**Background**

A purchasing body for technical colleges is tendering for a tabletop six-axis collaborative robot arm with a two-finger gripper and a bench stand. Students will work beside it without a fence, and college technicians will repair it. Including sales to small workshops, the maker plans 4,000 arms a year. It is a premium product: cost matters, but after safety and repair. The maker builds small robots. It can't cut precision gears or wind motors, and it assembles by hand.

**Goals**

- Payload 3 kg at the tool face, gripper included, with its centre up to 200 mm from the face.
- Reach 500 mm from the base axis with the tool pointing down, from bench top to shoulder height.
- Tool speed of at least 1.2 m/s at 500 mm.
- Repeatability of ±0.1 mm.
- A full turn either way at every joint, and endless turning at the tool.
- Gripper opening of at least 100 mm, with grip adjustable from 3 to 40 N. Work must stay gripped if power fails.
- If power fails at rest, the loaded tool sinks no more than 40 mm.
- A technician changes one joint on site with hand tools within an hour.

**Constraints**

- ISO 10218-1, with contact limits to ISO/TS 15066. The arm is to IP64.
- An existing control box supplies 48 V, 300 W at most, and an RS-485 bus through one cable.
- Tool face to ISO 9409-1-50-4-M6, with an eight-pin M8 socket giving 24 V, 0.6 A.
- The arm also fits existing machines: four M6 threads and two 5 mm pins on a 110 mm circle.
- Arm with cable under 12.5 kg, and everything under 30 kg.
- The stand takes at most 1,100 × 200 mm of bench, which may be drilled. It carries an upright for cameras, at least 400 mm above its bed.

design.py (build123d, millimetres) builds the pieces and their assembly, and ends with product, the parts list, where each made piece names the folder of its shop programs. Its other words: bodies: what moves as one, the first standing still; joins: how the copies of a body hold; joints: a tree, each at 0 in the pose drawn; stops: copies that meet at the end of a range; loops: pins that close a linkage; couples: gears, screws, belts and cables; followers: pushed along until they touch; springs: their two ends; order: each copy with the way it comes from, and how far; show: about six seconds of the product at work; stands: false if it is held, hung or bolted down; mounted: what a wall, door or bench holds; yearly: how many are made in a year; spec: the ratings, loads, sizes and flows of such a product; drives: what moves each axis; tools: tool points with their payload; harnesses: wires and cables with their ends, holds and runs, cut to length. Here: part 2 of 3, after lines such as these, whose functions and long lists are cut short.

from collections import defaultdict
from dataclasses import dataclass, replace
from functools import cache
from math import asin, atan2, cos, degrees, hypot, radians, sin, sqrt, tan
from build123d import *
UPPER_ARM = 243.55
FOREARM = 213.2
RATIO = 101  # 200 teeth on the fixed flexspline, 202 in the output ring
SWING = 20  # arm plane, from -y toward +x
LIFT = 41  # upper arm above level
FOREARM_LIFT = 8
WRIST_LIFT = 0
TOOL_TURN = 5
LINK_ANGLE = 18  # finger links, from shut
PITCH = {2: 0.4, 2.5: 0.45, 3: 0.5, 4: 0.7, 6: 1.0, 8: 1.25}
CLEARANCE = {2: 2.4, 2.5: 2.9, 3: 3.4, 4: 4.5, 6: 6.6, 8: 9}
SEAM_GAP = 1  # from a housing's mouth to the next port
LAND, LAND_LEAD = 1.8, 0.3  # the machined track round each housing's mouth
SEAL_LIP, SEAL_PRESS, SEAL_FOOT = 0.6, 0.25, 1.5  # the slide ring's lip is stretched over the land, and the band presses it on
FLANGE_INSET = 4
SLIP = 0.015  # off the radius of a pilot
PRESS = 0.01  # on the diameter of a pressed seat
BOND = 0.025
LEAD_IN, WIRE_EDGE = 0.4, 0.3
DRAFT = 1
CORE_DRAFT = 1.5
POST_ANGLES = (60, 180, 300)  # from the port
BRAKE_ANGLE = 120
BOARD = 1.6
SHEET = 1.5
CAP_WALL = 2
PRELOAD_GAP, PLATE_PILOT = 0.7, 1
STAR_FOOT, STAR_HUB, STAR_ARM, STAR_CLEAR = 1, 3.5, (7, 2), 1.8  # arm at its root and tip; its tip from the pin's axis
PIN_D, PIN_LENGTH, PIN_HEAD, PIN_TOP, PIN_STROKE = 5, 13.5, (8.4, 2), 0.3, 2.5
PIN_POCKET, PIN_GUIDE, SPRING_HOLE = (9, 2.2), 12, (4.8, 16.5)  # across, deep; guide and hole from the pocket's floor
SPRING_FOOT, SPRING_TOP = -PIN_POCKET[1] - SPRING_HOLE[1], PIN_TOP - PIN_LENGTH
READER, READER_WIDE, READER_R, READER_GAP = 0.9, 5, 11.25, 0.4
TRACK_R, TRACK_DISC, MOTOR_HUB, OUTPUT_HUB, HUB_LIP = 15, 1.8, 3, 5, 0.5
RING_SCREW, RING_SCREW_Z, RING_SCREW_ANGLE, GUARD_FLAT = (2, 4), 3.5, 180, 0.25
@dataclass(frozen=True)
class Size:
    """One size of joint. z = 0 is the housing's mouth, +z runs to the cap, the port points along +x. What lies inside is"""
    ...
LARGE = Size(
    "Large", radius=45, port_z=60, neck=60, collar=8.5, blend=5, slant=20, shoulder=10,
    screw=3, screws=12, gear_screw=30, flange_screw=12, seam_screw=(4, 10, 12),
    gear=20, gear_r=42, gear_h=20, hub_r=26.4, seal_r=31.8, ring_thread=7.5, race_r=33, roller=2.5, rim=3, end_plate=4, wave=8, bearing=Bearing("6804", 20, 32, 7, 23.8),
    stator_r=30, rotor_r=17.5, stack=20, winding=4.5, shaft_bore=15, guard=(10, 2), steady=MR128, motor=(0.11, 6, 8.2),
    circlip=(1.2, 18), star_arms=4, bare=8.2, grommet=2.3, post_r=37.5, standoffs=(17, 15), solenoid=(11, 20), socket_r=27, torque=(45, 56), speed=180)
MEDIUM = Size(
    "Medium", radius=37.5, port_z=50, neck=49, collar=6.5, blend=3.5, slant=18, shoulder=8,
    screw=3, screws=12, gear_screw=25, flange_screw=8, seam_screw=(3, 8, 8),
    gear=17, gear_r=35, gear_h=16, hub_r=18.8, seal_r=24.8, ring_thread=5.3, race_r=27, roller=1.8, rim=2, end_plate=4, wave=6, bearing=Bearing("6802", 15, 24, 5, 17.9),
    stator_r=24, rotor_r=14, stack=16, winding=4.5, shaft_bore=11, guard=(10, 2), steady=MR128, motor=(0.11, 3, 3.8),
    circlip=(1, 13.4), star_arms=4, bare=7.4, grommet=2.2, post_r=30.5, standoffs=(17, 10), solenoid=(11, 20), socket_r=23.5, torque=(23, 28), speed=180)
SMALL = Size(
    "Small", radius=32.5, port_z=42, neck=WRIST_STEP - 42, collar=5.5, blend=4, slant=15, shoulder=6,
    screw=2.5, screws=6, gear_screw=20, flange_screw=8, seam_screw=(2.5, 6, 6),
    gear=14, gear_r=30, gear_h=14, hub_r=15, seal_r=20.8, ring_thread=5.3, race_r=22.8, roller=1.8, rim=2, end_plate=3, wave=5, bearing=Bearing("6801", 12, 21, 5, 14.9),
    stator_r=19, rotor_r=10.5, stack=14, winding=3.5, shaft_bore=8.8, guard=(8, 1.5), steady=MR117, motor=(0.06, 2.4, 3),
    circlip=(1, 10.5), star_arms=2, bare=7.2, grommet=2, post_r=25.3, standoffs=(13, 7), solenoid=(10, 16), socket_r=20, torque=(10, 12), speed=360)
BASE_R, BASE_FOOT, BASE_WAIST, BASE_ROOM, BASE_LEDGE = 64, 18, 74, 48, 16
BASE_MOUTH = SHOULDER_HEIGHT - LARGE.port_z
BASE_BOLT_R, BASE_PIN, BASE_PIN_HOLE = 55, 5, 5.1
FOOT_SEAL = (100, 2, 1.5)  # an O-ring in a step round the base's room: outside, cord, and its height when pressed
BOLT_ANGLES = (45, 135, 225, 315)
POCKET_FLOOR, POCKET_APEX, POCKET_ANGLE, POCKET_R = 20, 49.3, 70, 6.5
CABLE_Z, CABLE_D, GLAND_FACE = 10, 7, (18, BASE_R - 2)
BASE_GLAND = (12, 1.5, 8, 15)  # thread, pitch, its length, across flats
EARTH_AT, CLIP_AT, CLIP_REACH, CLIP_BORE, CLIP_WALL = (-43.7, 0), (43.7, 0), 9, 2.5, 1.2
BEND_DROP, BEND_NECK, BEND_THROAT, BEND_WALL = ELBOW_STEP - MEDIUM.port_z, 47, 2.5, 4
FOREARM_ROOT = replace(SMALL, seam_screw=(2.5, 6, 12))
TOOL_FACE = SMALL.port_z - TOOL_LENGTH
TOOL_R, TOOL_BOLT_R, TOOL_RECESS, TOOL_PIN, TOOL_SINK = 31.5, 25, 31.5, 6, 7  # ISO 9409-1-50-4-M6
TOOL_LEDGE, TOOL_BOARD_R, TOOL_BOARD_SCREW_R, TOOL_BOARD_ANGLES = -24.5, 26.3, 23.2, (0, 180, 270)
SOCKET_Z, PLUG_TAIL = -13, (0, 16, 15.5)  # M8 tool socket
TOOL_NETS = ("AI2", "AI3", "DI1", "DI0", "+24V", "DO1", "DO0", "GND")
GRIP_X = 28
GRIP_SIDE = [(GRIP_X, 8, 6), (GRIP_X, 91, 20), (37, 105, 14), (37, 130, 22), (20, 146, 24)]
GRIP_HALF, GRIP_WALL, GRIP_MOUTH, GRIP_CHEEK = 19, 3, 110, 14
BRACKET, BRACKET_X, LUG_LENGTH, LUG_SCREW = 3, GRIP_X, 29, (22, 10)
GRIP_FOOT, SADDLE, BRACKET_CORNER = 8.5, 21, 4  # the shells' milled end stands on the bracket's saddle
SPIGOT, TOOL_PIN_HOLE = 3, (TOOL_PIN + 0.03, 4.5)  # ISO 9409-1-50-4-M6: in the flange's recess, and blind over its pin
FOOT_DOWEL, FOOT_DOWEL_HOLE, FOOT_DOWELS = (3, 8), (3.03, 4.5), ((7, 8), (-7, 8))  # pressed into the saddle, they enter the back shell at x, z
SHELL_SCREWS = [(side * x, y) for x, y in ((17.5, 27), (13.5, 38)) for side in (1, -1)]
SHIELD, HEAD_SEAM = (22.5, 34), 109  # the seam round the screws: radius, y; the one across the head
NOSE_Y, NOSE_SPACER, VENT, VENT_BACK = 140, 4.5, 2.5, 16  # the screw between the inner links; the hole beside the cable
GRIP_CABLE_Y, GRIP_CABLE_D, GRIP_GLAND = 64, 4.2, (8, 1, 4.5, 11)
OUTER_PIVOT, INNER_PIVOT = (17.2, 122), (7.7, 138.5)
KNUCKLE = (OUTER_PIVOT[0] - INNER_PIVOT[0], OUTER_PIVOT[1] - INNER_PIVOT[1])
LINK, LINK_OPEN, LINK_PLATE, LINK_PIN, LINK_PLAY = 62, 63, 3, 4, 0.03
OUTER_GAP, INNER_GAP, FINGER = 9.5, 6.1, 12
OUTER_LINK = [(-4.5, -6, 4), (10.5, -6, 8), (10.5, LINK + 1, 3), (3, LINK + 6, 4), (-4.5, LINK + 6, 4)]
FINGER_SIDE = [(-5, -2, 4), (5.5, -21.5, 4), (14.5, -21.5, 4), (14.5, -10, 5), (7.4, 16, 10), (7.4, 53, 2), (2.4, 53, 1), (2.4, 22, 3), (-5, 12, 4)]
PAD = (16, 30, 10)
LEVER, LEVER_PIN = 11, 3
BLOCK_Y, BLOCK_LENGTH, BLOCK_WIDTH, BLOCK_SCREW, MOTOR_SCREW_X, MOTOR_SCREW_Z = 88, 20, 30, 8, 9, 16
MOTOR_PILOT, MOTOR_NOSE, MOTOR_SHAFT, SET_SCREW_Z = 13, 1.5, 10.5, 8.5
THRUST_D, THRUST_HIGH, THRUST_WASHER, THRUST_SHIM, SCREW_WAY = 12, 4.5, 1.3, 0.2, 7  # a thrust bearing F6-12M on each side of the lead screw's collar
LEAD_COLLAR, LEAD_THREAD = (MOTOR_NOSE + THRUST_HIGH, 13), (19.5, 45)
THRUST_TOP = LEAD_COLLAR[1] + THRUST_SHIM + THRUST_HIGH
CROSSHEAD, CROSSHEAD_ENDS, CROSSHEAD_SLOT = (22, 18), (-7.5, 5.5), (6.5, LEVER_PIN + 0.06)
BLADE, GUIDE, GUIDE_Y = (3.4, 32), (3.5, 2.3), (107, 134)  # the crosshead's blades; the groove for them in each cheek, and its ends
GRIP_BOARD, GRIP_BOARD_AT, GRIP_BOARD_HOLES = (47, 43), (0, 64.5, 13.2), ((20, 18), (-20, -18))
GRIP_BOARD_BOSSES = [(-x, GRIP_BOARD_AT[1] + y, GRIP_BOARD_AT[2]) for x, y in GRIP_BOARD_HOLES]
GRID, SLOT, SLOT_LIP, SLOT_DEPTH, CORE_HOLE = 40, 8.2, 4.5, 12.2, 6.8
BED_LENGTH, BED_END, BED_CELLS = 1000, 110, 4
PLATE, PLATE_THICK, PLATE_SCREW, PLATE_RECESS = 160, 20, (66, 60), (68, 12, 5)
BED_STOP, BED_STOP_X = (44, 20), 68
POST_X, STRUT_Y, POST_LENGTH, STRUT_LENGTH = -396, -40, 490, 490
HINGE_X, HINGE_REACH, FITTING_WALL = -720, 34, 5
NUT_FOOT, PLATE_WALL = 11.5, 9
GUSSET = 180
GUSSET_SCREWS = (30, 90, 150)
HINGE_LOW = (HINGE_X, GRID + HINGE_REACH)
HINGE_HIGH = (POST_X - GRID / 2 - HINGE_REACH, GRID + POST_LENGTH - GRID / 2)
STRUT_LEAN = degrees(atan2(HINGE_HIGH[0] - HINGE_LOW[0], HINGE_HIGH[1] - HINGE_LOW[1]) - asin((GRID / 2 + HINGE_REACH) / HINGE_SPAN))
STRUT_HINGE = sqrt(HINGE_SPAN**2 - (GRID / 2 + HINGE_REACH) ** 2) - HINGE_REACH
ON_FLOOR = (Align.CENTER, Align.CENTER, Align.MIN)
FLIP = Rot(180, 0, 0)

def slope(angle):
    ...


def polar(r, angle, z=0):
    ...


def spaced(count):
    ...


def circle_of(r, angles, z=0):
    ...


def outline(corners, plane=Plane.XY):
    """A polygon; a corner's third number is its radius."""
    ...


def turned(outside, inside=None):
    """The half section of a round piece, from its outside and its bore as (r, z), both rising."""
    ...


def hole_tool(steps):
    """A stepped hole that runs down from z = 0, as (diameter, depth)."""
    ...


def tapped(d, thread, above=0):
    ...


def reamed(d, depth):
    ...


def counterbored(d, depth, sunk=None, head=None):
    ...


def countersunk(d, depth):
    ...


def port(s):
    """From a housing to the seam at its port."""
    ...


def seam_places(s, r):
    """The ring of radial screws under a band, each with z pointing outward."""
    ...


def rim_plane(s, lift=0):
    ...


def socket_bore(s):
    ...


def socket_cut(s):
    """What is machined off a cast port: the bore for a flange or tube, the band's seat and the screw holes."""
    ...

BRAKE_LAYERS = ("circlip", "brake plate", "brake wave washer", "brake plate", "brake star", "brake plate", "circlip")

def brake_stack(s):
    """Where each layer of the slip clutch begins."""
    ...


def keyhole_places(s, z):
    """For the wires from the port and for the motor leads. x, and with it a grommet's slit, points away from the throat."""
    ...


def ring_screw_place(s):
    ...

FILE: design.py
def make_dowel(d, length):
    with BuildPart() as dowel:
        Cylinder(d / 2, length, align=ON_FLOOR)
        chamfer(dowel.edges().filter_by(GeomType.CIRCLE), d / 10)
    return dowel.part


# ================================================================ base, tubes, bend, tool end
def base_profile():
    s = LARGE
    band, top = BASE_MOUTH + s.flange_foot, BASE_MOUTH - SEAM_GAP
    outside = [(BASE_R - 0.5, 0), (BASE_R, 0.5), (BASE_R, BASE_FOOT, 3), (s.radius - 0.3, BASE_WAIST, 40), (s.radius - 0.3, band), (s.collar_r, band), (s.collar_r, top)]
    seal, deep = FOOT_SEAL[0] / 2, FOOT_SEAL[2]
    inside = [(seal, 0), (seal, deep), (BASE_ROOM, deep), (BASE_ROOM, BASE_LEDGE), (s.flange_r - 1.5, BASE_LEDGE), *((r, BASE_MOUTH + z) for r, z in socket_bore(s))]
    return outside, inside


def pocket_corners():
    x, y, _ = polar(40, POCKET_ANGLE)
    return [(POCKET_APEX + x, y), (POCKET_APEX, 0, POCKET_R), (POCKET_APEX + x, -y), (BASE_R + 5, -y), (BASE_R + 5, y)]


BASE_GLAND_PLACE = Pos(0, GLAND_FACE[1], CABLE_Z) * Rot(-90, 0, 0)


def make_base():
    with BuildPart() as base:
        revolve(turned(*base_profile()), Axis.Z)
        for angle in BOLT_ANGLES:
            extrude(outline(pocket_corners(), Plane(Pos(0, 0, POCKET_FLOOR) * Rot(0, 0, angle))), BASE_WAIST, mode=Mode.SUBTRACT)
        with Locations(*circle_of(BASE_BOLT_R, BOLT_ANGLES)):
            Hole(CLEARANCE[6] / 2)
        with Locations(*[p * FLIP for p in circle_of(BASE_BOLT_R, (0, 180))]):
            add(reamed(BASE_PIN_HOLE, 7), mode=Mode.SUBTRACT)
        with Locations(*[Pos(*at, BASE_LEDGE) * FLIP for at in (EARTH_AT, CLIP_AT)]):
            add(tapped(3, 7), mode=Mode.SUBTRACT)
        with Locations(BASE_GLAND_PLACE):
            (d, pitch, length, _), (face, at) = BASE_GLAND, GLAND_FACE
            add(hole_tool([(face, at - BASE_R), (face, 0), (d, 0), (d, length + 2 * pitch), (d - pitch, length + 2 * pitch), (d - pitch, at - BASE_ROOM + 2)]), mode=Mode.SUBTRACT)
        with Locations(*[Pos(0, 0, BASE_MOUTH) * p for p in seam_places(LARGE, LARGE.collar_r)]):
            add(countersunk(LARGE.seam_screw[0], FLANGE_INSET), mode=Mode.SUBTRACT)
    return base.part


def tube_end(s, r, bore):
    """One end of a tube, from its spigot to the foot of its flare: outside and inside."""
    spigot, seat, flare = s.flange_r - SLIP, s.collar_r + SEAL_LIP, s.radius - r
    outside = [(spigot - LEAD_IN, s.flange_foot + 0.1), (spigot, s.flange_foot + 0.5), (spigot, -SEAM_GAP), (seat, -SEAM_GAP), (seat, LAND),
               (s.radius - 0.3, LAND), (s.radius - 0.3, LAND + 1), (r, LAND + 1 + 0.8 * flare, 10)]
    mouth = max(bore + 0.3, s.flange_r - 7.5)
    inside = [(mouth, s.flange_foot + 0.1), (mouth, 0), (bore, mouth - bore)]
    return outside, inside


def tube_profile(first, last, length, r, bore):
    return [near + [(c[0], length - c[1], *c[2:]) for c in far[::-1]] for near, far in zip(tube_end(first, r, bore), tube_end(last, r, bore))]


def tube_seams(first, last, length, *_):
    return (first, Location()), (last, Pos(0, 0, length) * FLIP)


def make_tube(sizes):
    with BuildPart() as tube:
        revolve(turned(*tube_profile(*sizes)), Axis.Z)
        for s, seam in tube_seams(*sizes):
            with Locations(*[seam * p for p in seam_places(s, s.flange_r)]):
                Hole(s.seam_screw[0] / 2, 9)
    return tube.part


BEND_PORT = Pos(BEND_NECK, 0, -BEND_DROP) * Rot(0, 90, 0)
BEND_SEAMS = ((MEDIUM, Location()), (FOREARM_ROOT, BEND_PORT))


@cache
def bend_body(hollow=False, past=0):
    """The bend's skin or its room: circles that fan round the throat, and a straight end at each seam."""
    pivot = Pos(MEDIUM.radius + BEND_THROAT, 0, SMALL.radius + BEND_THROAT - BEND_DROP)
    end_wall, steps, sections = FLANGE_INSET + 1.5, 6, []
    with BuildPart() as body:
        for k in range(steps + 1):
            share = k / steps
            r = MEDIUM.radius + (SMALL.radius - MEDIUM.radius) * share**2 * (3 - 2 * share)
            wall = end_wall - (end_wall - BEND_WALL) * sin(radians(180 * share)) if hollow else 0.3
            with BuildSketch(Plane(pivot * Rot(0, -90 * share, 0) * Pos(-r - BEND_THROAT, 0, 0))) as sketch:
                Circle(r - wall)
            sections.append(sketch.sketch)
        loft()
        extrude(sections[0], -pivot.position.Z - SEAM_GAP + past, dir=(0, 0, 1))
        extrude(sections[-1], BEND_NECK - SEAM_GAP - pivot.position.X + past, dir=(1, 0, 0))
    return body.part


def make_elbow_bend():
    with BuildPart() as bend:
        add(bend_body())
        add(bend_body(True, 1), mode=Mode.SUBTRACT)
        for s, seam in BEND_SEAMS:
            with Locations(seam):
                add(socket_cut(s), mode=Mode.SUBTRACT)
    return bend.part


def tool_profile():
    s, recess = SMALL, TOOL_RECESS / 2
    outside = [(TOOL_R - 0.6, TOOL_FACE), (TOOL_R, TOOL_FACE + 0.6), (TOOL_R, s.flange_foot - 0.3), (s.collar_r, s.flange_foot), (s.collar_r, -SEAM_GAP)]
    inside = [(recess + LEAD_IN, TOOL_FACE), (recess, TOOL_FACE + LEAD_IN), (recess, TOOL_FACE + 6.2), (0, TOOL_FACE + 6.2),
              (0, TOOL_LEDGE - 5), (20, TOOL_LEDGE - 5), (20, TOOL_LEDGE), (s.flange_r - 1.5, TOOL_LEDGE), *socket_bore(s)]
    return outside, inside


SOCKET_PLACE = Pos(0, TOOL_R, SOCKET_Z) * Rot(-90, 0, 0)


def make_tool_flange():
    with BuildPart() as flange:
        revolve(turned(*tool_profile()), Axis.Z)
        with Locations(*[p * FLIP for p in circle_of(TOOL_BOLT_R, BOLT_ANGLES, TOOL_FACE)]):
            add(tapped(6, 10.5), mode=Mode.SUBTRACT)
            add(hole_tool([(TOOL_SINK, 0), (TOOL_SINK - 2, 1)]), mode=Mode.SUBTRACT)
        with Locations(Pos(0, TOOL_BOLT_R, TOOL_FACE) * FLIP):
            add(reamed(TOOL_PIN, 6.2), mode=Mode.SUBTRACT)
            add(hole_tool([(TOOL_SINK, 0), (TOOL_SINK - 2, 1)]), mode=Mode.SUBTRACT)
        with Locations(*circle_of(TOOL_BOARD_SCREW_R, TOOL_BOARD_ANGLES, TOOL_LEDGE)):
            add(tapped(2.5, 5.5), mode=Mode.SUBTRACT)
        with Locations(SOCKET_PLACE):
            Hole(4, 7)
        with Locations(*seam_places(SMALL, SMALL.collar_r)):
            add(countersunk(SMALL.seam_screw[0], FLANGE_INSET), mode=Mode.SUBTRACT)
    return flange.part


def make_tool_board():
    with BuildPart() as board:
        with BuildSketch():
            Circle(TOOL_BOARD_R)
            with Locations(*circle_of(TOOL_BOARD_SCREW_R, TOOL_BOARD_ANGLES)):
                Circle(1.35, mode=Mode.SUBTRACT)
        extrude(amount=BOARD)
    return board.part


def make_tool_socket():
    """IEC 61076-2-104, M8, eight pins."""
    with BuildPart() as socket:
        revolve(turned([(4, -5), (4, 0), (5, 0), (5, 2), (4, 2), (4, 9)]), Axis.Z)
    return socket.part


def make_tool_plug():
    with BuildPart() as plug:
        revolve(turned([(5.2, 2), (5.2, 10), (4.5, 10), (4.5, 21, 2)], [(4, 2), (4, 9), (0, 9), (0, 21)]), Axis.Z)
        with Locations(Pos(0, 0, PLUG_TAIL[2]) * Rot(-90, 0, 0)):
            Cone(4, 3, PLUG_TAIL[1], align=ON_FLOOR)
    return plug.part


# ================================================================ gripper
def grip_outline(inset=0, end=None):
    side = [(x - inset, y + inset * (k == 0), r - inset) for k, (x, y, r) in enumerate(GRIP_SIDE)]
    side = [*side[:2], side[2][:2], (side[2][0], end)] if end else side
    return [*side, *((-c[0], *c[1:]) for c in side[::-1])]


@cache
def shell_skin():
    with BuildPart() as skin:
        extrude(outline(grip_outline()), GRIP_HALF)
        draft(skin.faces().sort_by(Axis.Z)[1:-1], Plane.XY, DRAFT)
        fillet(skin.edges().group_by(Axis.Z)[-1], 2.5)
        with Locations((0, SHIELD[1], GRIP_HALF + 0.3)):
            Torus(SHIELD[0], 0.8, mode=Mode.SUBTRACT)
        with Locations((0, HEAD_SEAM, GRIP_HALF + 0.3)):
            Cylinder(0.8, 3 * GRIP_X, rotation=(0, -90, 0), mode=Mode.SUBTRACT)
    return skin.part


@cache
def shell_room():
    floor, block_end = GRIP_HALF - GRIP_WALL, BLOCK_Y + BLOCK_LENGTH + 0.1
    boss = lambda r, top: Cone(r, r + (floor - top) * slope(2), floor - top, align=ON_FLOOR, mode=Mode.SUBTRACT)
    with BuildPart() as room:
        extrude(outline(grip_outline(GRIP_WALL, GRIP_MOUTH + 2)), floor)
        draft(room.faces().sort_by(Axis.Z)[1:-1], Plane.XY, CORE_DRAFT)
        with Locations((0, block_end + 10, GRIP_CHEEK)):
            Box(100, 20, 5, align=ON_FLOOR, mode=Mode.SUBTRACT)
        with BuildSketch():
            with Locations((0, GRIP_MOUTH + 25)):
                Rectangle(100, 50)
        extrude(amount=GRIP_CHEEK, taper=3)
        with BuildSketch():
            with Locations((2 - GRIP_X, LUG_SCREW[0]), (GRIP_X - 2, LUG_SCREW[0])):
                RectangleRounded(7, 7, 1.5)
            with Locations(*[(x, GRIP_FOOT + FOOT_DOWEL[1] / 2) for x, _ in FOOT_DOWELS]):
                RectangleRounded(2 * FOOT_DOWEL[0], FOOT_DOWEL[1], 1.5)
        extrude(amount=floor, taper=-CORE_DRAFT, mode=Mode.SUBTRACT)
        with Locations(*SHELL_SCREWS):
            boss(2.8, 0)
        with Locations(*[(side * INNER_PIVOT[0], INNER_PIVOT[1], INNER_GAP + LINK_PLATE + 0.2) for side in (1, -1)]):
            boss(3.8, INNER_GAP + LINK_PLATE + 0.2)
        with Locations(*GRIP_BOARD_BOSSES):
            boss(2.5, GRIP_BOARD_AT[2])
    return room.part


GRIP_CABLE_PLACE = Pos(-GRIP_X, GRIP_CABLE_Y, -7) * Rot(0, -90, 0)


def make_gripper_shell(front):
    """Both shells come from one die. The front one takes the heads of the shell screws and the cable, the back one the bracket's dowels."""
    with BuildPart() as shell:
        add(shell_skin())
        add(shell_room(), mode=Mode.SUBTRACT)
        split(bisect_by=Plane.ZX.offset(GRIP_FOOT))
        with BuildSketch(Plane.XY.offset(GRIP_CHEEK)):
            with Locations((0, sum(GUIDE_Y) / 2)):
                SlotCenterToCenter(GUIDE_Y[1] - GUIDE_Y[0], GUIDE[0], rotation=90)
        extrude(amount=GUIDE[1], mode=Mode.SUBTRACT)
        with Locations(*[(side * x, y) for x, y in (OUTER_PIVOT, INNER_PIVOT) for side in (1, -1)]):
            Hole((LINK_PIN + LINK_PLAY) / 2)
        with Locations((0, BLOCK_Y + BLOCK_SCREW, GRIP_HALF), (0, NOSE_Y, GRIP_HALF)):
            add(countersunk(3, GRIP_HALF - GRIP_CHEEK), mode=Mode.SUBTRACT)
        for side in (1, -1):
            with Locations(Pos(side * BRACKET_X, *LUG_SCREW) * Rot(0, 90, 0)):
                Hole(2, 7)
        with Locations(*[Pos(at) * (Pos(0, 0, GRIP_HALF) if front else FLIP) for at in SHELL_SCREWS]):
            add(countersunk(3, GRIP_HALF) if front else tapped(3, 7.5), mode=Mode.SUBTRACT)
        if front:
            with Locations(Rot(0, 180, 0) * GRIP_CABLE_PLACE):
                Hole(GRIP_GLAND[0] / 2, 6)
                with Locations((0, -VENT_BACK)):
                    Hole(VENT / 2, 6)
        else:
            with Locations(*[Pos(at) * FLIP for at in GRIP_BOARD_BOSSES]):
                add(tapped(2, 3.2), mode=Mode.SUBTRACT)
            with Locations(*[Pos(x, GRIP_FOOT, z) * Rot(90, 0, 0) for x, z in FOOT_DOWELS]):
                add(reamed(*FOOT_DOWEL_HOLE), mode=Mode.SUBTRACT)
    return shell.part


def make_gripper_board():
    with BuildPart() as board:
        with BuildSketch():
            RectangleRounded(*GRIP_BOARD, 2)
            with Locations(*GRIP_BOARD_HOLES):
                Circle(1.1, mode=Mode.SUBTRACT)
        extrude(amount=BOARD)
    return board.part


def bracket_side(saddle):
    """Half of the bracket's section, from its underside round a lug to the saddle."""
    outer = BRACKET_X + BRACKET
    return [(outer, 0, 2 * BRACKET), (outer, LUG_LENGTH), (BRACKET_X, LUG_LENGTH), (BRACKET_X, BRACKET, BRACKET), (SADDLE / 2, BRACKET, 1), (SADDLE / 2, saddle)]


FOOT_DOWEL_PLACES = [Pos(x, -z, GRIP_FOOT) for x, z in FOOT_DOWELS]


def make_gripper_bracket():
    """Its spigot and the flange's pin locate it on the arm, and its saddle and two dowels locate the gripper: the screws only hold."""
    side = bracket_side(GRIP_FOOT)
    with BuildPart() as bracket:
        extrude(outline([*side, *((-c[0], *c[1:]) for c in side[::-1])], Plane.XZ), TOOL_R + 1, both=True)
        with BuildSketch() as plan:
            Circle(TOOL_R)
            Rectangle(4 * TOOL_R, 2 * GRIP_HALF)
            fillet([v for v in plan.vertices() if abs(v.X) < TOOL_R], BRACKET_CORNER)
        extrude(amount=LUG_LENGTH, mode=Mode.INTERSECT)
        fillet(bracket.edges().filter_by(Axis.X).group_by(Axis.Z)[-1], BRACKET_CORNER)
        spigot = TOOL_RECESS / 2 - PRESS  # ISO 9409-1-50-4-M6
        revolve(turned([(spigot - LEAD_IN, -SPIGOT), (spigot, LEAD_IN - SPIGOT), (spigot, 0)]), Axis.Z)
        with Locations(*circle_of(TOOL_BOLT_R, BOLT_ANGLES)):
            Hole(CLEARANCE[6] / 2)
        with Locations(Pos(0, -TOOL_BOLT_R) * FLIP):
            add(reamed(*TOOL_PIN_HOLE), mode=Mode.SUBTRACT)
        with Locations(*FOOT_DOWEL_PLACES):
            add(reamed(FOOT_DOWEL[0] - 2 * PRESS, FOOT_DOWEL[1] / 2), mode=Mode.SUBTRACT)
        with Locations(*[Pos(0, way * LUG_SCREW[1], LUG_SCREW[0]) * Rot(0, 90, 0) for way in (1, -1)]):
            Hole(CLEARANCE[4] / 2)
    return bracket.part


def make_drive_block():
    """z runs from the motor's face toward the fingers."""
    deep = GRIP_HALF - GRIP_WALL
    with BuildPart() as block:
        Box(BLOCK_WIDTH, 2 * deep, BLOCK_LENGTH, align=ON_FLOOR)
        Cylinder(MOTOR_PILOT / 2, MOTOR_NOSE + 0.2, align=ON_FLOOR, mode=Mode.SUBTRACT)
        Cylinder(THRUST_D / 2 + BOND, THRUST_TOP, align=ON_FLOOR, mode=Mode.SUBTRACT)
        Hole(SCREW_WAY / 2)
        with Locations((MOTOR_SCREW_X, 0, BLOCK_LENGTH), (-MOTOR_SCREW_X, 0, BLOCK_LENGTH)):
            add(counterbored(2, BLOCK_LENGTH, BLOCK_LENGTH - MOTOR_SCREW_Z), mode=Mode.SUBTRACT)
        with Locations(*[p * Rot(0, 90, 0) for p in circle_of(deep, (90, 270), BLOCK_SCREW)]):
            add(tapped(3, 6), mode=Mode.SUBTRACT)
    return block.part


def lead_screw_profile():
    foot, (low, high), end = MOTOR_NOSE + 0.5, LEAD_COLLAR, LEAD_THREAD[1]
    return [(2.7, foot), (3, foot + 0.3), (3, low), (5, low), (5, high), (3, high), (3, end - 0.7), (2.3, end)]


def make_lead_screw():
    with BuildPart() as screw:
        revolve(turned(lead_screw_profile()), Axis.Z)
        with Locations(FLIP):
            add(reamed(4, MOTOR_SHAFT + 0.5), mode=Mode.SUBTRACT)
        with Locations(Pos(5, 0, SET_SCREW_Z) * Rot(0, 90, 0)):
            Hole(1.5, 4.5)
    return screw.part


def make_gearmotor():
    with BuildPart() as motor:
        revolve(turned([(9, -56), (9, -46), (11, -46), (11, -23), (10.6, -22.5), (11, -22), (11, 0), (MOTOR_PILOT / 2 - SLIP, 0), (MOTOR_PILOT / 2 - SLIP, MOTOR_NOSE)],
                       [(0, -58), (0, -6), (2.03, -6), (2.03, MOTOR_NOSE)]), Axis.Z)
        with Locations((MOTOR_SCREW_X, 0), (-MOTOR_SCREW_X, 0)):
            Hole(1, 5)
    return motor.part


def make_gearmotor_shaft():
    with BuildPart() as shaft:
        revolve(turned([(1.99, -5.95), (1.99, MOTOR_SHAFT)]), Axis.Z)
        with Locations((2.5, 0, 2.5)):
            Box(2, 4, MOTOR_SHAFT, align=ON_FLOOR, mode=Mode.SUBTRACT)
    return shaft.part


def make_crosshead():
    """Its blades run in the cheeks' grooves. When one finger meets the work first they take the 1.4 N m, as 55 N at each corner, and the lead screw only pulls."""
    (back, front), (deep, slot) = CROSSHEAD_ENDS, CROSSHEAD_SLOT
    with BuildPart() as crosshead:
        with BuildSketch(Plane.XZ.offset(-front)):
            Rectangle(*CROSSHEAD)
            Rectangle(*BLADE)
        extrude(amount=front - back)
        with Locations((CROSSHEAD[0] / 2, 0), (-CROSSHEAD[0] / 2, 0)):
            Box(2 * deep, slot, BLADE[1], mode=Mode.SUBTRACT)
        with Locations(Rot(90, 0, 0)):
            Hole(3)
    return crosshead.part


LEVER_AT = polar(LEVER, 180 + LINK_OPEN / 2)[:2]
LINK_HOLES = ((0, 0), (0, LINK))


def make_outer_link():
    with BuildPart() as link:
        with BuildSketch():
            add(outline(OUTER_LINK))
            with Locations(*circle_of(LEVER / 2, [180 + LINK_OPEN / 2])):
                SlotCenterToCenter(LEVER, 8)
            with Locations(*LINK_HOLES):
                Circle(LINK_PIN / 2 - PRESS, mode=Mode.SUBTRACT)
            with Locations(LEVER_AT):
                Circle(LEVER_PIN / 2 - PRESS, mode=Mode.SUBTRACT)
        extrude(amount=LINK_PLATE)
    return link.part


def make_link_cover():
    with BuildPart() as cover:
        with BuildSketch():
            add(outline([(-4.5, 6, 1), (10.5, 6, 1), *OUTER_LINK[2:]]))
        extrude(amount=1)
    return cover.part


def make_inner_link():
    with BuildPart() as link:
        with BuildSketch():
            with Locations((0, LINK / 2)):
                SlotCenterToCenter(LINK, 9.6, rotation=90)
            with Locations(*LINK_HOLES):
                Circle(LINK_PIN / 2 - PRESS, mode=Mode.SUBTRACT)
        extrude(amount=LINK_PLATE)
    return link.part


def make_link_spacer(sizes, gap):
    width, start, end = sizes
    with BuildPart() as spacer:
        with BuildSketch(Plane.XZ.offset(-end)):
            Rectangle(width, 2 * gap)
            Rectangle(width - 2 * SHEET, 2 * (gap - SHEET), mode=Mode.SUBTRACT)
        extrude(amount=end - start)
    return spacer.part


def make_finger():
    with BuildPart() as finger:
        extrude(outline(FINGER_SIDE), FINGER)
        with Locations((0, 0), KNUCKLE):
            Hole((LINK_PIN + LINK_PLAY) / 2)
    return finger.part


def make_finger_pad():
    with BuildPart() as pad:
        with BuildSketch():
            RectangleRounded(*PAD[:2], 5)
        extrude(amount=PAD[2])
    return pad.part


# ================================================================ stand
def cell_centres(cells):
    return [(k - (cells - 1) / 2) * GRID for k in range(cells)]


def profile_section(cells):
    """Slotted profile, one cell thick along x."""
    half = [(SLOT / 2, 1), (SLOT / 2, -SLOT_LIP), (10, -SLOT_LIP), (10, -7), (4.5, -SLOT_DEPTH)]
    slot = outline([*((-x, y) for x, y in half), *half[::-1]])
    centres = cell_centres(cells)
    with BuildSketch() as section:
        RectangleRounded(GRID, GRID * cells, 4)
        faces = [*((y, turn) for y in centres for turn in (90, 270)), (centres[-1], 0), (centres[0], 180)]
        with Locations(*[Pos(0, y) * Rot(0, 0, turn) * Pos(0, GRID / 2) for y, turn in faces]):
            add(slot, mode=Mode.SUBTRACT)
        with Locations(*[(0, y) for y in centres]):
            Circle(CORE_HOLE / 2, mode=Mode.SUBTRACT)
        with Locations(*[(0, y + GRID / 2) for y in centres[:-1]]):
            Polygon((17, -7), (17, 7), (11, 7), (5, 13), (-5, 13), (-11, 7), (-17, 7), (-17, -7), (-11, -7), (-5, -13), (5, -13), (11, -7), align=None, mode=Mode.SUBTRACT)
    return section.sketch


def make_profile(cells, length):
    with BuildPart() as profile:
        extrude(profile_section(cells), length)
    return profile.part


def make_strut():
    with BuildPart() as strut:
        extrude(profile_section(2), STRUT_LENGTH)
        with Locations(*[(0, y) for y in cell_centres(2)]):
            Hole(4, 17)
    return strut.part


def make_mounting_plate():
    with BuildPart() as plate:
        with BuildSketch():
            Rectangle(PLATE, PLATE)
        extrude(amount=-PLATE_THICK)
        with BuildSketch(*[Plane.YZ.offset(x) for x in (PLATE / 2, -PLATE / 2)]):
            with Locations((PLATE / 4, -PLATE_THICK / 2), (-PLATE / 4, -PLATE_THICK / 2)):
                SlotOverall(*PLATE_RECESS[:2])
        extrude(amount=PLATE_RECESS[2], both=True, mode=Mode.SUBTRACT)
        with GridLocations(2 * PLATE_SCREW[0], 2 * PLATE_SCREW[1], 2, 2):
            add(counterbored(8, PLATE_THICK, PLATE_THICK - PLATE_WALL), mode=Mode.SUBTRACT)
        with Locations(*circle_of(BASE_BOLT_R, BOLT_ANGLES)):
            add(tapped(6, 14), mode=Mode.SUBTRACT)
        with Locations(*circle_of(BASE_BOLT_R, (0, 180))):
            add(reamed(BASE_PIN, 6), mode=Mode.SUBTRACT)
    return plate.part


def gusset_places():
    return [place for along in GUSSET_SCREWS for y in cell_centres(2) for place in (Pos(-along, y, 0), Pos(0, y, along) * Rot(0, -90, 0))]


def make_gusset():
    with BuildPart() as gusset:
        extrude(outline([(0, 0), (0, GUSSET), (-8, GUSSET), (-GUSSET, 8), (-GUSSET, 0)], Plane.XZ), GRID, both=True)
        with Locations(*[(-FITTING_WALL - GUSSET / 2, y, FITTING_WALL) for y in (GRID, -GRID)]):
            Box(GUSSET, 2 * GRID - 8, GUSSET, align=ON_FLOOR, mode=Mode.SUBTRACT)
        with Locations(*gusset_places()):
            Hole(CLEARANCE[8] / 2, FITTING_WALL)
    return gusset.part


def make_hinge_leaf():
    with BuildPart() as leaf:
        Box(GRID, 2 * GRID, FITTING_WALL, align=ON_FLOOR)
        with Locations(*[(0, y) for y in cell_centres(2)]):
            Hole(CLEARANCE[8] / 2)
        for y in (GRID - 4, 4 - GRID):
            with BuildSketch(Plane.XZ.offset(y)):
                Rectangle(GRID, HINGE_REACH, align=(Align.CENTER, Align.MIN))
                with Locations((0, HINGE_REACH)):
                    Circle(GRID / 2)
                    Circle(4.1, mode=Mode.SUBTRACT)
            extrude(amount=4)
    return leaf.part


def make_bed_stop():
    with BuildPart() as stop:
        with BuildSketch():
            RectangleRounded(*BED_STOP, 2)
        extrude(amount=FITTING_WALL)
        Hole(CLEARANCE[8] / 2)
    return stop.part


def make_slot_nut():
    half = [(7, -SLOT_LIP), (7, -8), (5, -NUT_FOOT)]
    with BuildPart() as nut:
        extrude(outline([*((-x, y) for x, y in half), *half[::-1]], Plane.YZ), 11, both=True)
        Hole(4)
    return nut.part


def make_lock_nut():
    with BuildPart() as nut:
        with BuildSketch():
            RegularPolygon(6.5, 6, major_radius=False)
        extrude(amount=6.8)
        with Locations((0, 0, 6.8)):
            Cone(6.1, 5.2, 2.4, align=ON_FLOOR)
        Hole(4)
    return nut.part


# ================================================================ where each copy stands, what holds it, and when it goes in
PLACES, BODIES = defaultdict(list), defaultdict(list, base=[])
JOINS, JOINTS, COUPLES, FOLLOWERS, DRIVES, LOOPS, SPRINGS, STOPS = [], [], [], [], [], [], [], []
UP, DOWN, RIGHT, LEFT, AHEAD, BACK = (0, 0, 1), (0, 0, -1), (1, 0, 0), (-1, 0, 0), (0, 1, 0), (0, -1, 0)


def put(piece, place, body):
    PLACES[piece].append(place)
    BODIES[body].append(f"{piece}-{len(PLACES[piece])}")
    return BODIES[body][-1]


def copies(piece, shape):
    return [place * shape for place in PLACES[piece]]


def point(frame, at=(0, 0, 0)):
    return [round(v, 4) for v in (frame * Pos(*at)).position]


def way(frame, along=UP):
    return [round(v, 6) for v in (frame * Pos(*along)).position - frame.position]


def step(what, frame=None, along=UP, travel=40):
    what = [what] if isinstance(what, str) else list(what)
    return {"put": what} if frame is None else {"put": what, "from": way(frame, along), "travel": travel}


def group(name, steps, *motion):
    return [{"group": name, "steps": steps}, step("@" + name, *motion)]


def hinge(name, on, moves, frame, **more):
    JOINTS.append({"name": name, "type": "hinge", "on": on, "moves": moves, "at": point(frame), "axis": way(frame), **more})


@dataclass
class Module:
    """A joint in the arm: its housing's frame and body, and those of its output."""

    name: str
    size: Size
    frame: Location
    body: str
    output: Location
    output_body: str
    angle: float  # from the controller's zero
    travel: float

def build_module(m):
    """Places one joint's pieces, and gives the steps that put it together."""
    s, housing_at, output_at = m.size, m.frame, m.output
    rotor_body, star_body, pin_body, plunger_body = (f"{m.name} {body}" for body in ("rotor", "brake star", "brake pin", "plunger"))
    m.copy = {}

    def fit(kind, z=0, body=m.body, frame=housing_at):
        m.copy[kind] = put(f"{s.name} {kind}", frame * Pos(0, 0, z), body)
        return m.copy[kind]

    def on_posts(kind, z):
        return [fit(kind, frame=housing_at * place) for place in circle_of(s.post_r, POST_ANGLES, z)]

    def bearing(z, outer_body):
        return [fit("bearing inner ring", z, rotor_body), fit("bearing outer ring", z, outer_body)]

    top, bottom, flat_at = (housing_at, UP, s.top), (housing_at, DOWN, s.top), housing_at * Rot(0, 0, RING_SCREW_ANGLE)
    housing, stator = fit("housing"), fit("stator", s.stator_foot)
    gear = [fit("gear outer ring"), fit("crossed rollers"), fit("gear seal"), fit("flexspline"),
            fit("toothed ring", 0, m.output_body, output_at), fit("wave generator", 0, rotor_body)]
    shaft, rotor, end_plate = fit("input shaft", 0, rotor_body), fit("rotor", s.stator_foot, rotor_body), fit("end plate")
    front, rear = bearing(s.front_bearing, m.output_body), bearing(s.rear_bearing, m.body)
    gear_screws = [fit("gear screw", frame=housing_at * p * FLIP) for p in circle_of(s.gear_screw_r, spaced(s.screws), s.screw + 0.7)]
    flange, guard = fit("output flange", 0, m.output_body, output_at), fit("guard tube", s.guard_foot, m.output_body, flat_at)
    preload, bush = fit("bearing wave washer", s.front_bearing - PRELOAD_GAP, m.output_body), fit("wire bush", s.flange_foot, m.output_body)
    flange_screws = [fit("flange screw", 0, m.output_body, output_at * p * FLIP)
                     for p in circle_of(s.flange_screw_r, range(0, 360, 360 // s.screws), s.flange_foot + s.screw + 0.2)]
    star_at = housing_at * Rot(0, 0, BRAKE_ANGLE + 45)
    brake = [fit(kind, z, star_body, star_at) if kind == "brake star" else fit(kind, z, rotor_body) for kind, z in zip(BRAKE_LAYERS, brake_stack(s))]

    # The solenoid is drawn with power on: it holds the pin's head 0.7 under the star. Without power the spring lifts it between the arms.
    pin_at = housing_at * Rot(0, 0, BRAKE_ANGLE) * Pos(s.pin_r, 0, 0)
    spring, pin = put("Brake spring", pin_at * Pos(0, 0, s.deck + SPRING_FOOT), m.body), put("Brake pin", pin_at * Pos(0, 0, s.deck), pin_body)
    solenoid = [fit(kind, s.plate_z - s.solenoid[1], body, pin_at) for kind, body in (("brake solenoid", m.body), ("solenoid plunger", plunger_body))]
    solenoid_nut = put("Solenoid nut", pin_at * Pos(0, 0, s.plate_z + SHEET), m.body)

    board, plate = fit("drive board", s.board_z), fit("wire plate", s.plate_z)
    ring_at = flat_at * Pos(0, 0, s.output_ring_z)
    motor_ring, output_ring = fit("motor encoder ring", s.shaft_top, rotor_body), fit("output encoder ring", 0, m.output_body, ring_at)
    steady = [fit("steady inner ring", s.shaft_top + HUB_LIP, m.output_body), fit("steady outer ring", s.shaft_top + HUB_LIP, rotor_body)]
    ring_screw = put("Encoder set screw", ring_at * ring_screw_place(s), m.output_body)
    readers = [put("Motor encoder reader", housing_at * Pos(-READER_R, 0, s.board_z - READER), m.body),
               put("Output encoder reader", housing_at * Pos(READER_R, 0, s.board_z + BOARD), m.body)]
    m.port_grommet, m.lead_grommet = (fit("edge grommet", frame=housing_at * place) for place in keyhole_places(s, s.board_z))
    centre = [fit("wire grommet", s.plate_z)] if m.travel else []
    steps = [
        step(housing), step(stator, *bottom),
        *group(f"{m.name} gear", [step(gear), step(shaft, *top), step(rear, *top), step(end_plate, *top), step(rotor, *top), step(front, *bottom)], *bottom),
        step(gear_screws, *bottom), step(spring, *top), step(pin, *top), *[step(layer, *top) for layer in brake],
        # The motor's ring is pressed on while the shaft's front end is still bare and stands on an anvil: no force passes the bearings.
        *group(f"{m.name} motor encoder", [step(motor_ring), step(steady, *top)], *top),
        *group(f"{m.name} flange", [step(flange), step(guard, *top), step(bush, *bottom), step(preload, *top)], *bottom),
        step(flange_screws, *bottom),
        *group(f"{m.name} board", [step(board), step(readers[0], *bottom), step(readers[1], *top)], *top),
        step(m.lead_grommet, *top), step(output_ring, *top), step(ring_screw, ring_at, RIGHT, 7), step(on_posts("standoff", s.board_z + BOARD), *top),
        *group(f"{m.name} wire plate", [step(plate), step(solenoid, *bottom), step(solenoid_nut, *top), *[step(c, *top) for c in centre]], *top),
        step(on_posts("cap standoff", s.plate_z + SHEET), *top), step(fit("slide ring", 0, m.output_body), *bottom)]
    if not m.travel:
        slip_ring = [put(f"Slip ring {part}", housing_at * Pos(0, 0, s.plate_z), body) for part, body in (("stator", m.body), ("rotor", m.output_body))]
        sleeve = put("Slip ring sleeve", housing_at * Pos(0, 0, s.plate_z), m.output_body)
        steps += group("slip ring", [step(slip_ring), step(sleeve, *bottom)], *top)
        JOINS.extend([[slip_ring[0], plate, "glue"], [sleeve, slip_ring[1], "press"], [sleeve, guard, "press"]])

    JOINS.extend([[stator, housing, "glue"], [rotor, shaft, "glue"], [rear[1], end_plate, "glue"], [guard, flange, "press"],
                  *[[seated, shaft, "press"] for seated in (gear[-1], front[0], rear[0], motor_ring)], *[[reader, board, "solder"] for reader in readers],
                  [steady[1], motor_ring, "glue"], [m.port_grommet, board, "press"], [m.lead_grommet, board, "press"], [bush, flange, "press"], [bush, guard, "press"]])
    carried = m.name in ("J1", "J2")  # these two stand on their outputs
    links = (m.output_body, m.body) if carried else (m.body, m.output_body)
    hinge(m.name, *links, housing_at, **({"range": [-m.travel - m.angle, m.travel - m.angle]} if m.travel else {}))
    hinge(rotor_body, m.body, rotor_body, housing_at)
    hinge(star_body, rotor_body, star_body, housing_at * Pos(0, 0, s.deck + STAR_FOOT), holds_by=brake[3:5])  # turns with the shaft, and slips only in a hard stop
    JOINTS.append({"name": plunger_body, "type": "slide", "on": m.body, "moves": plunger_body, "at": point(pin_at, (0, 0, s.plate_z - s.solenoid[1] + 6)),
                   "axis": way(pin_at), "range": [0, PIN_STROKE], "holds_by": solenoid})
    JOINTS.append({"name": f"{m.name} brake", "type": "slide", "on": m.body, "moves": pin_body, "at": point(pin_at, (0, 0, s.deck - PIN_GUIDE / 2)),
                   "axis": way(pin_at), "range": [0, PIN_STROKE]})
    STOPS.extend({"joint": plunger_body, "at": end, "between": solenoid} for end in (0, PIN_STROKE))
    FOLLOWERS.append({"joint": f"{m.name} brake", "between": [pin, solenoid[1]], "toward": 1})
    SPRINGS.append({"copy": spring, "from": [m.body, point(pin_at, (0, 0, s.deck + SPRING_FOOT))], "to": [pin_body, point(pin_at, (0, 0, s.deck + SPRING_TOP))]})
    COUPLES.append({"follows": rotor_body, "drive": m.name, "ratio": -RATIO if carried else RATIO, "between": [gear[-1], m.copy["flexspline" if carried else "toothed ring"]], "unit": True})
    DRIVES.append({"joint": m.name, "by": [stator, rotor], "rated": s.torque[0], "peak": s.torque[1], "speed": s.speed, "brake": True})
    return steps


def close_seam(s, seam, body):
    """The radial screws of a seam, and the band over them."""
    screws = [step(put(f"{s.name} seam screw", seam * place, body), seam * place, UP, 12) for place in seam_places(s, s.collar_r)]
    return [*screws, {"put": [put(f"{s.name} seam band", seam, body)], "in_place": "opened"}]


def close_cap(m):
    s = m.size
    screws = [put(f"{s.name} cap screw", m.frame * place, m.body) for place in circle_of(s.post_r, POST_ANGLES, s.boss_z + CAP_WALL)]
    return [step(m.port_grommet, m.frame), step(put(f"{s.name} cap gasket", m.frame * rim_plane(s).location, m.body), m.frame),
            step(put(f"{s.name} cap", m.frame, m.body), m.frame), step(screws, m.frame)]


def build_stand():
    def bolted(places, wall=FITTING_WALL, screw="Stand screw"):
        return [put("Slot nut", p, "base") for p in places], [put(screw, p * Pos(0, 0, wall), "base") for p in places]

    def leaf(frame):
        return put("Hinge leaf", frame, "base"), *bolted([frame * Pos(0, y, 0) for y in cell_centres(2)])

    world, corner = Location(), Pos(POST_X - GRID / 2, 0, GRID)
    strut_at = Pos(HINGE_LOW[0], STRUT_Y, HINGE_LOW[1]) * Rot(0, STRUT_LEAN, 0) * Pos(0, 0, HINGE_REACH)
    bed, post = put("Bed", Pos(BED_END, 0, GRID / 2) * Rot(0, -90, 0), "base"), put("Post", corner * Pos(GRID / 2, 0, 0), "base")
    plate_nuts, plate_screws = bolted([Pos(0, 0, GRID) * p for p in GridLocations(2 * PLATE_SCREW[0], 2 * PLATE_SCREW[1], 2, 2)], PLATE_WALL, "Plate screw")
    foot_nuts, foot_screws = bolted([corner * p for p in gusset_places()[::2]])
    side_nuts, side_screws = bolted([corner * p for p in gusset_places()[1::2]])
    bed_leaf = leaf(Pos(HINGE_X, STRUT_Y, GRID))
    post_leaf = leaf(corner * Pos(0, STRUT_Y, HINGE_HIGH[1] - GRID) * Rot(0, -90, 0))
    strut_leaf = leaf(strut_at * Pos(GRID / 2, 0, STRUT_HINGE) * Rot(0, 90, 180))
    strut = [step(put("Strut", strut_at, "base")), step(put("Hinge leaf", strut_at * FLIP, "base"), strut_at, DOWN),
             step([put("Plate screw", strut_at * FLIP * Pos(0, y, FITTING_WALL), "base") for y in cell_centres(2)], strut_at, DOWN),
             step(strut_leaf[1], strut_at, UP, 60), step(strut_leaf[0], strut_at, RIGHT), step(strut_leaf[2], strut_at, RIGHT)]
    stop_at = Pos(BED_STOP_X, -BED_CELLS * GRID / 2, GRID / 2) * Rot(90, 0, 0)
    stop_nut, stop_screw = bolted([stop_at])
    pivots = [Pos(x, STRUT_Y, z) * Rot(90, 0, 0) for x, z in (HINGE_LOW, HINGE_HIGH)]
    return [
        step(bed), *[step(nuts, world, RIGHT, BED_LENGTH) for nuts in (bed_leaf[1], foot_nuts, plate_nuts + stop_nut)],
        step(put("Bed stop", stop_at, "base"), stop_at), step(stop_screw, stop_at),
        step([put("Mounting plate", BASE_AT, "base"), put("Gusset", corner, "base"), bed_leaf[0]], world), step([*plate_screws, *foot_screws, *bed_leaf[2]], world),
        *group("post", [step(post), step(side_nuts, world, DOWN, GUSSET), step(post_leaf[1], world), step(post_leaf[0], world, LEFT), step(post_leaf[2], world, LEFT)], world, RIGHT),
        step(side_screws, world, LEFT), *group("strut", strut, strut_at, LEFT, 80),
        *[step(put("Hinge sleeve", p * Pos(0, 0, 8 - GRID), "base"), world, side) for p, side in zip(pivots, (LEFT, UP))],
        step([put("Hinge bolt", p * Pos(0, 0, GRID), "base") for p in pivots], world, BACK, 100),
        step([put("Hinge nut", p * FLIP * Pos(0, 0, GRID), "base") for p in pivots], world, AHEAD)]


def build_finger(side, frame):
    """One parallelogram of the gripper."""
    outer, inner, tip = (f"{side} {link}" for link in ("outer link", "inner link", "finger"))
    outer_at, inner_at = (frame * Pos(*pivot) * Rot(0, 0, -LINK_ANGLE) for pivot in (OUTER_PIVOT, INNER_PIVOT))
    tip_at = inner_at * Pos(0, LINK) * Rot(0, 0, LINK_ANGLE)
    outer_plates = [put("Outer link", outer_at * Pos(0, 0, z), outer) for z in (-OUTER_GAP - LINK_PLATE, OUTER_GAP)]
    inner_plates = [put("Inner link", inner_at * Pos(0, 0, z), inner) for z in (-INNER_GAP - LINK_PLATE, INNER_GAP)]
    covers = [put("Link cover", outer_at * Pos(0, 0, z), outer) for z in (-OUTER_GAP - LINK_PLATE - 1, OUTER_GAP + LINK_PLATE)]
    outer_pins = [put("Pivot pin", outer_at * Pos(0, 0, -18), outer), put("Outer knuckle pin", outer_at * Pos(0, LINK, -12), outer), put("Lever pin", outer_at * Pos(*LEVER_AT, -12), outer)]
    inner_pins = [put("Pivot pin", inner_at * Pos(0, 0, -18), inner), put("Inner knuckle pin", inner_at * Pos(0, LINK, -9), inner)]
    spacers = [put("Outer link spacer", outer_at * Pos((OUTER_LINK[0][0] + OUTER_LINK[1][0]) / 2, 0), outer), put("Inner link spacer", inner_at, inner)]
    finger, pad = put("Finger", tip_at * Pos(0, 0, -FINGER / 2), tip), put("Finger pad", tip_at * Pos(FINGER_SIDE[6][0], 39) * Rot(0, -90, 0), tip)
    for plates, pins, spacer in ((outer_plates, outer_pins, spacers[0]), (inner_plates, inner_pins, spacers[1])):
        JOINS.extend([[pin, plate, "press"] for pin in pins for plate in plates] + [[spacer, plate, "glue"] for plate in plates])
    JOINS.extend([[cover, plate, "glue"] for cover, plate in zip(covers, outer_plates)] + [[pad, finger, "glue"]])
    hinge(outer, "tool", outer, outer_at)
    hinge(inner, "tool", inner, inner_at)
    hinge(tip, inner, tip, tip_at)
    LOOPS.append({"between": [tip, outer], "at": point(tip_at, KNUCKLE), "axis": way(frame)})
    LOOPS.append({"between": ["crosshead", outer], "type": "slot", "at": point(outer_at, LEVER_AT), "axis": way(frame), "along": way(frame, RIGHT)})
    layers = [inner_pins, [spacers[1], finger], inner_plates[1]]
    return [step(inner_plates[0]), *[step(layer, frame) for layer in layers], step(pad, frame, LEFT),
            *group(outer, [step(outer_plates[0]), step([*outer_pins, spacers[0]], frame), step(covers[0], frame, DOWN)], frame, DOWN),
            step(outer_plates[1], frame), step(covers[1], frame)]


def build_gripper():
    frame, other = GRIPPER_AT, GRIPPER_AT * Rot(0, 180, 0)
    drive_at, lead = TOOL_AT * Pos(0, 0, BLOCK_Y), PITCH[6]
    rise = lambda angle: LEVER * sin(radians(angle - LINK_OPEN / 2))
    stroke = [round(rise(angle) - rise(LINK_ANGLE), 2) for angle in (0, LINK_OPEN)]
    motor = [put("Gripper gearmotor", drive_at, "tool"), put("Gripper gearmotor shaft", drive_at, "lead screw")]
    screw, block = put("Lead screw", drive_at, "lead screw"), put("Drive block", drive_at, "tool")
    bearings = [[put("Thrust bearing balls", at, "lead screw"), put("Thrust bearing washer", at * Pos(0, 0, THRUST_HIGH - THRUST_WASHER), "tool")]
                for at in (drive_at * Pos(0, 0, LEAD_COLLAR[0]) * FLIP, drive_at * Pos(0, 0, THRUST_TOP - THRUST_HIGH))]
    crosshead_at = frame * Pos(0, OUTER_PIVOT[1] + rise(LINK_ANGLE))
    crosshead, board_at = put("Crosshead", crosshead_at, "crosshead"), frame * Pos(*GRIP_BOARD_AT) * Rot(0, 180, 0)
    hinge("grip", "tool", "lead screw", drive_at * FLIP, range=[round(360 * end / lead) for end in stroke])
    JOINTS.append({"name": "crosshead", "type": "slide", "on": "tool", "moves": "crosshead", "at": point(crosshead_at), "axis": way(drive_at)})
    COUPLES.append({"follows": "crosshead", "drive": "grip", "ratio": lead / 360, "between": [crosshead, screw]})
    # Screw, crosshead and link pins run in molybdenum grease. 0.38 N m on the self-locking M6 screw pulls 600 N: enough for 40 N
    # at every width, and the board holds the current to that. The 3 N end waits for a strain gauge, since the screw's friction blurs the current. The shim is picked to leave the screw under 0.05 of end play.
    DRIVES.append({"joint": "grip", "by": motor, "rated": 0.33, "peak": 0.38, "speed": 1500, "brake": False})
    works = [
        step(motor), step(bearings[0], drive_at), step(screw, drive_at),
        step(put("Set screw", drive_at * Pos(4.5, 0, SET_SCREW_Z) * Rot(0, 90, 0), "lead screw"), drive_at, RIGHT),
        step(put("Thrust shim", drive_at * Pos(0, 0, LEAD_COLLAR[1]), "lead screw"), drive_at), step(bearings[1], drive_at), step(block, drive_at, UP, 60),
        step([put("Gearmotor screw", drive_at * Pos(x, 0, MOTOR_SCREW_Z), "tool") for x in (MOTOR_SCREW_X, -MOTOR_SCREW_X)], drive_at),
        step(crosshead, drive_at), *group("right finger", build_finger("right", frame), frame, RIGHT), *group("left finger", build_finger("left", other), other, RIGHT)]
    block_screw = lambda face: step(put("Block screw", face * Pos(0, BLOCK_Y + BLOCK_SCREW, GRIP_HALF), "tool"), face)
    nose_screw = lambda face: step(put("Nose screw", face * Pos(0, NOSE_Y, GRIP_HALF), "tool"), face)
    body = [
        step(put("Gripper back shell", frame, "tool")), step(put("Nose spacer", frame * Pos(0, NOSE_Y, -GRIP_CHEEK), "tool"), other), nose_screw(frame),
        step(put("Gripper board", board_at, "tool"), other),
        step([put("Gripper board screw", board_at * Pos(x, y, BOARD), "tool") for x, y in GRIP_BOARD_HOLES], other),
        *group("gripper works", works, other), block_screw(frame),
        *group("gripper lid", [step(put("Gripper front shell", other, "tool")), step(put("Gripper cable gland", GRIP_GLAND_AT, "tool"), frame, LEFT)], other), block_screw(other), nose_screw(other),
        step([put("Shell screw", other * Pos(*at, GRIP_HALF), "tool") for at in SHELL_SCREWS], other)]
    lugs = [[put("Lug screw", face * Pos(BRACKET_X + BRACKET, LUG_SCREW[0], z) * Rot(0, 90, 0), "tool") for z in (LUG_SCREW[1], -LUG_SCREW[1])] for face in (frame, other)]
    dowel, bracket = put("Tool dowel", TOOL_AT * Pos(0, -TOOL_BOLT_R, -6), "tool"), put("Gripper bracket", TOOL_AT, "tool")
    foot_dowels = [put("Foot dowel", TOOL_AT * place * Pos(0, 0, -FOOT_DOWEL[1] / 2), "tool") for place in FOOT_DOWEL_PLACES]
    JOINS.append([dowel, "Tool flange-1", "press"])  # an m6 pin tapped into H7 and shut in by the bracket's blind hole, drawn at its nominal size
    JOINS.extend([pin, bracket, "press"] for pin in foot_dowels)
    return [step(dowel, TOOL_AT), *group("bracket", [step(bracket), step(foot_dowels, TOOL_AT)], TOOL_AT),
            step([put("Bracket screw", TOOL_AT * p, "tool") for p in circle_of(TOOL_BOLT_R, BOLT_ANGLES, BRACKET)], TOOL_AT),
            *group("gripper", body, TOOL_AT), step(lugs[0], frame, RIGHT), step(lugs[1], other, RIGHT),
            step(put("Tool plug", J6.output * SOCKET_PLACE, "tool"), J6.output * SOCKET_PLACE, UP, 12)]


def build_arm():
    upper_at, forearm_at, tool_at = J2.frame * port(LARGE), J3.output * BEND_PORT, J6.output
    dowels = [put("Base dowel", BASE_AT * p, "base") for p in circle_of(BASE_BOLT_R, (0, 180), -6)]
    JOINS.extend([dowel, "Mounting plate-1", "press"] for dowel in dowels)  # m6 pins tapped into H7 and captive under the base
    JOINS.append(["Forearm tube-1", "Elbow bend-1", "glue"])
    base = [step(put("Base", BASE_AT, "base")), step(put("Foot seal", BASE_AT, "base"), BASE_AT, DOWN), step(put("Base cable gland", BASE_GLAND_AT, "base"), BASE_GLAND_AT),
            step(put("Earth screw", EARTH_SCREW_AT, "base"), EARTH_SCREW_AT), step(put("Cable clip", CABLE_CLIP_AT, "base"), CABLE_CLIP_AT),
            step(put("Clip screw", CABLE_CLIP_AT * Pos(0, 0, 2 * CLIP_WALL), "base"), CABLE_CLIP_AT)]
    tool = [step(put("Tool flange", tool_at, "tool")), step(put("Tool board", tool_at * Pos(0, 0, TOOL_LEDGE), "tool"), tool_at),
            step([put("Tool board screw", tool_at * p, "tool") for p in circle_of(TOOL_BOARD_SCREW_R, TOOL_BOARD_ANGLES, TOOL_LEDGE + BOARD)], tool_at),
            step(put("Tool socket", tool_at * SOCKET_PLACE, "tool"), tool_at * SOCKET_PLACE)]
    joint = lambda m, *motion: group(m.name, build_module(m), *motion)
    return [
        step(dowels, BASE_AT), *group("foot", base, BASE_AT),
        step([put("Base screw", BASE_AT * p, "base") for p in circle_of(BASE_BOLT_R, BOLT_ANGLES, POCKET_FLOOR)], BASE_AT),
        *joint(J1, J1.frame), *close_seam(LARGE, J1.output, "base"),
        *joint(J2, J2.frame), *close_seam(LARGE, J2.output, J1.body),
        step(put("Upper arm tube", upper_at, J2.body), upper_at), *close_seam(LARGE, upper_at, J2.body),
        *joint(J3, upper_at), *close_seam(MEDIUM, J3.frame * port(MEDIUM), J3.body),
        step(put("Elbow bend", J3.output, J4.body), J3.output, DOWN), *close_seam(MEDIUM, J3.output, J4.body),
        step(put("Forearm tube", forearm_at, J4.body), forearm_at), *close_seam(FOREARM_ROOT, forearm_at, J4.body),
        *joint(J4, forearm_at), *close_seam(SMALL, J4.frame * port(SMALL), J4.body),
        *joint(J5, J4.frame, DOWN), *close_seam(SMALL, J4.output, J5.body),
        *joint(J6, J5.frame, DOWN), *close_seam(SMALL, J5.output, J6.body),
        *group("tool end", tool, tool_at, DOWN), *close_seam(SMALL, tool_at, "tool"),
        *[closing for m in MODULES for closing in close_cap(m)]]


def standing(name, size, output, turn, body, output_body, angle):
    return Module(name, size, output * Rot(0, 0, turn), body, output, output_body, angle, 360)


def carrying(name, size, frame, turn, body, output_body, angle, travel=360):
    return Module(name, size, frame, body, frame * Rot(0, 0, turn), output_body, angle, travel)


BASE_AT = Pos(0, 0, GRID + PLATE_THICK)
J1 = standing("J1", LARGE, BASE_AT * Pos(0, 0, BASE_MOUTH), 180 + SWING, "shoulder", "base", SWING - 90)
J2 = standing("J2", LARGE, J1.frame * port(LARGE), 90 + LIFT, "upper arm", "shoulder", LIFT - 180)
# The elbow is rated 360 each way, but the first wrist meets the shoulder at 162: its range is the free travel
J3 = carrying("J3", MEDIUM, J2.frame * Pos(UPPER_ARM, 0, LARGE.port_z - MEDIUM.port_z) * Rot(0, 0, 180), 180 + FOREARM_LIFT - LIFT, "upper arm", "forearm", FOREARM_LIFT - LIFT, 160)
J4 = carrying("J4", SMALL, J3.output * Pos(FOREARM, 0, SMALL.port_z - BEND_DROP) * Rot(0, 180, 0), 180 + FOREARM_LIFT - WRIST_LIFT, "forearm", "wrist 1", 90 + FOREARM_LIFT - WRIST_LIFT)
J5 = carrying("J5", SMALL, J4.output * port(SMALL).inverse(), 90, "wrist 1", "wrist 2", -90)
J6 = carrying("J6", SMALL, J5.output * port(SMALL).inverse(), -90 - TOOL_TURN, "wrist 2", "tool", 0, None)
MODULES = (J1, J2, J3, J4, J5, J6)
TOOL_AT = J6.output * Pos(0, 0, TOOL_FACE) * FLIP
GRIPPER_AT = TOOL_AT * Rot(90, 0, 0)
GRIP_GLAND_AT = GRIPPER_AT * GRIP_CABLE_PLACE
BASE_GLAND_AT = BASE_AT * BASE_GLAND_PLACE
CABLE_CLIP_AT = BASE_AT * Pos(*CLIP_AT, BASE_LEDGE) * FLIP
EARTH_SCREW_AT = BASE_AT * Pos(*EARTH_AT, BASE_LEDGE - 0.8) * FLIP
ORDER = [*build_stand(), *build_arm(), *build_gripper()]


# ================================================================ wiring; inside the arm
# 48 V, 6.3 A (300 W) and the RS-485 bus come from the control box by the base cable, and pass from drive board to drive board.
#   The box holds the mains fuse, the supply's current limit, the stop button's contactor and, on the arm's side of that, the brake chopper (52 V).
#   The stop button ramps the motors down, and its timer then opens the contactor. Under 41 V, which no turning motor can hold up,
#   each board's converter locks out: gate drivers and solenoid lose their supply whatever the processors do, and the brakes catch.
# As far as the elbow the chain is AWG20 on 10 A plugs. The elbow's board fuses the wrists at 3 A (AWG22, 3 A plugs); the controller shares 120 W among them.
# Through J2, J4 and J5, where it twists most, it is one size finer (6.6 and 5 A). Each harness is gripped untwisted with its joint in the middle of its range:
# Each drive board has a suppressor, and a 1 A fuse for all but its bridge: 12 V, 0.5 A (gate drivers), 5 V, 0.3 A (both encoder readers,
#   which sit on it) and 3.3 V, 0.1 A (controller, monitor, bus, current amplifiers). Its bridge feeds the motor by the motor leads (socket J5).
#   Two switches in series, one for each processor, feed the solenoid by the brake leads (socket J6): 48 V, 0.5 A for 50 ms, then a quarter of the time.
# Every bus socket, on the drive boards and the tool board, has a suppressor array beside it.
# The slip ring takes the bus and 48 V from behind that 1 A fuse (socket J7) over the endless joint. The tool board makes 24 V, 0.6 A for the M8 socket.
# The gripper cable takes this to the gripper board, whose bridge and 3.3 V feed the gear motor and its encoder.
@dataclass(frozen=True)
class Leads:
    """The wires under one size of cap: the motor's gauge, then free lengths."""

    gauge: int
    motor: tuple  # to the grommet, to the plug
    brake: float
    axis: tuple  # power, bus
    port: tuple


LEADS = {LARGE: Leads(20, (25, 36), 45, (42, 50), (35, 25)), MEDIUM: Leads(22, (24, 33), 36, (45, 45), (33, 21)), SMALL: Leads(24, (23, 25), 29, (35, 36), (26, 20))}
SLACK_LOOP = ((0.25, 130, 5.5), (0.45, 190, 4), (0.6, 250, 5), (0.5, 310, 6), (0.4, 10, 6), (0.55, 70, 8), (0.45, 110, 9.5), (0.2, 160, 10.5))  # share of the radius, angle, depth
CHAIN = (("+48V", "power", 1, "red"), ("GND", "power", 2, "black"), ("BUS_A", "bus", 1, "white"), ("BUS_B", "bus", 2, "black"))
TOOL_COLOURS = ("white", "brown", "green", "yellow", "grey", "pink", "blue", "red")  # DIN 47100
TOOL_AMPS = [0.6 if net in ("+24V", "GND") else 0.02 for net in TOOL_NETS]


def socket(m, ref, **more):
    return {"board": m.copy["drive board"], "ref": ref, **more}


def lead(copy, frame, at, out, row, pitch):
    return {"on": copy, "by": "lead", "at": point(frame, at), "out": way(frame, out), "row": way(frame, row), "pitch": pitch}
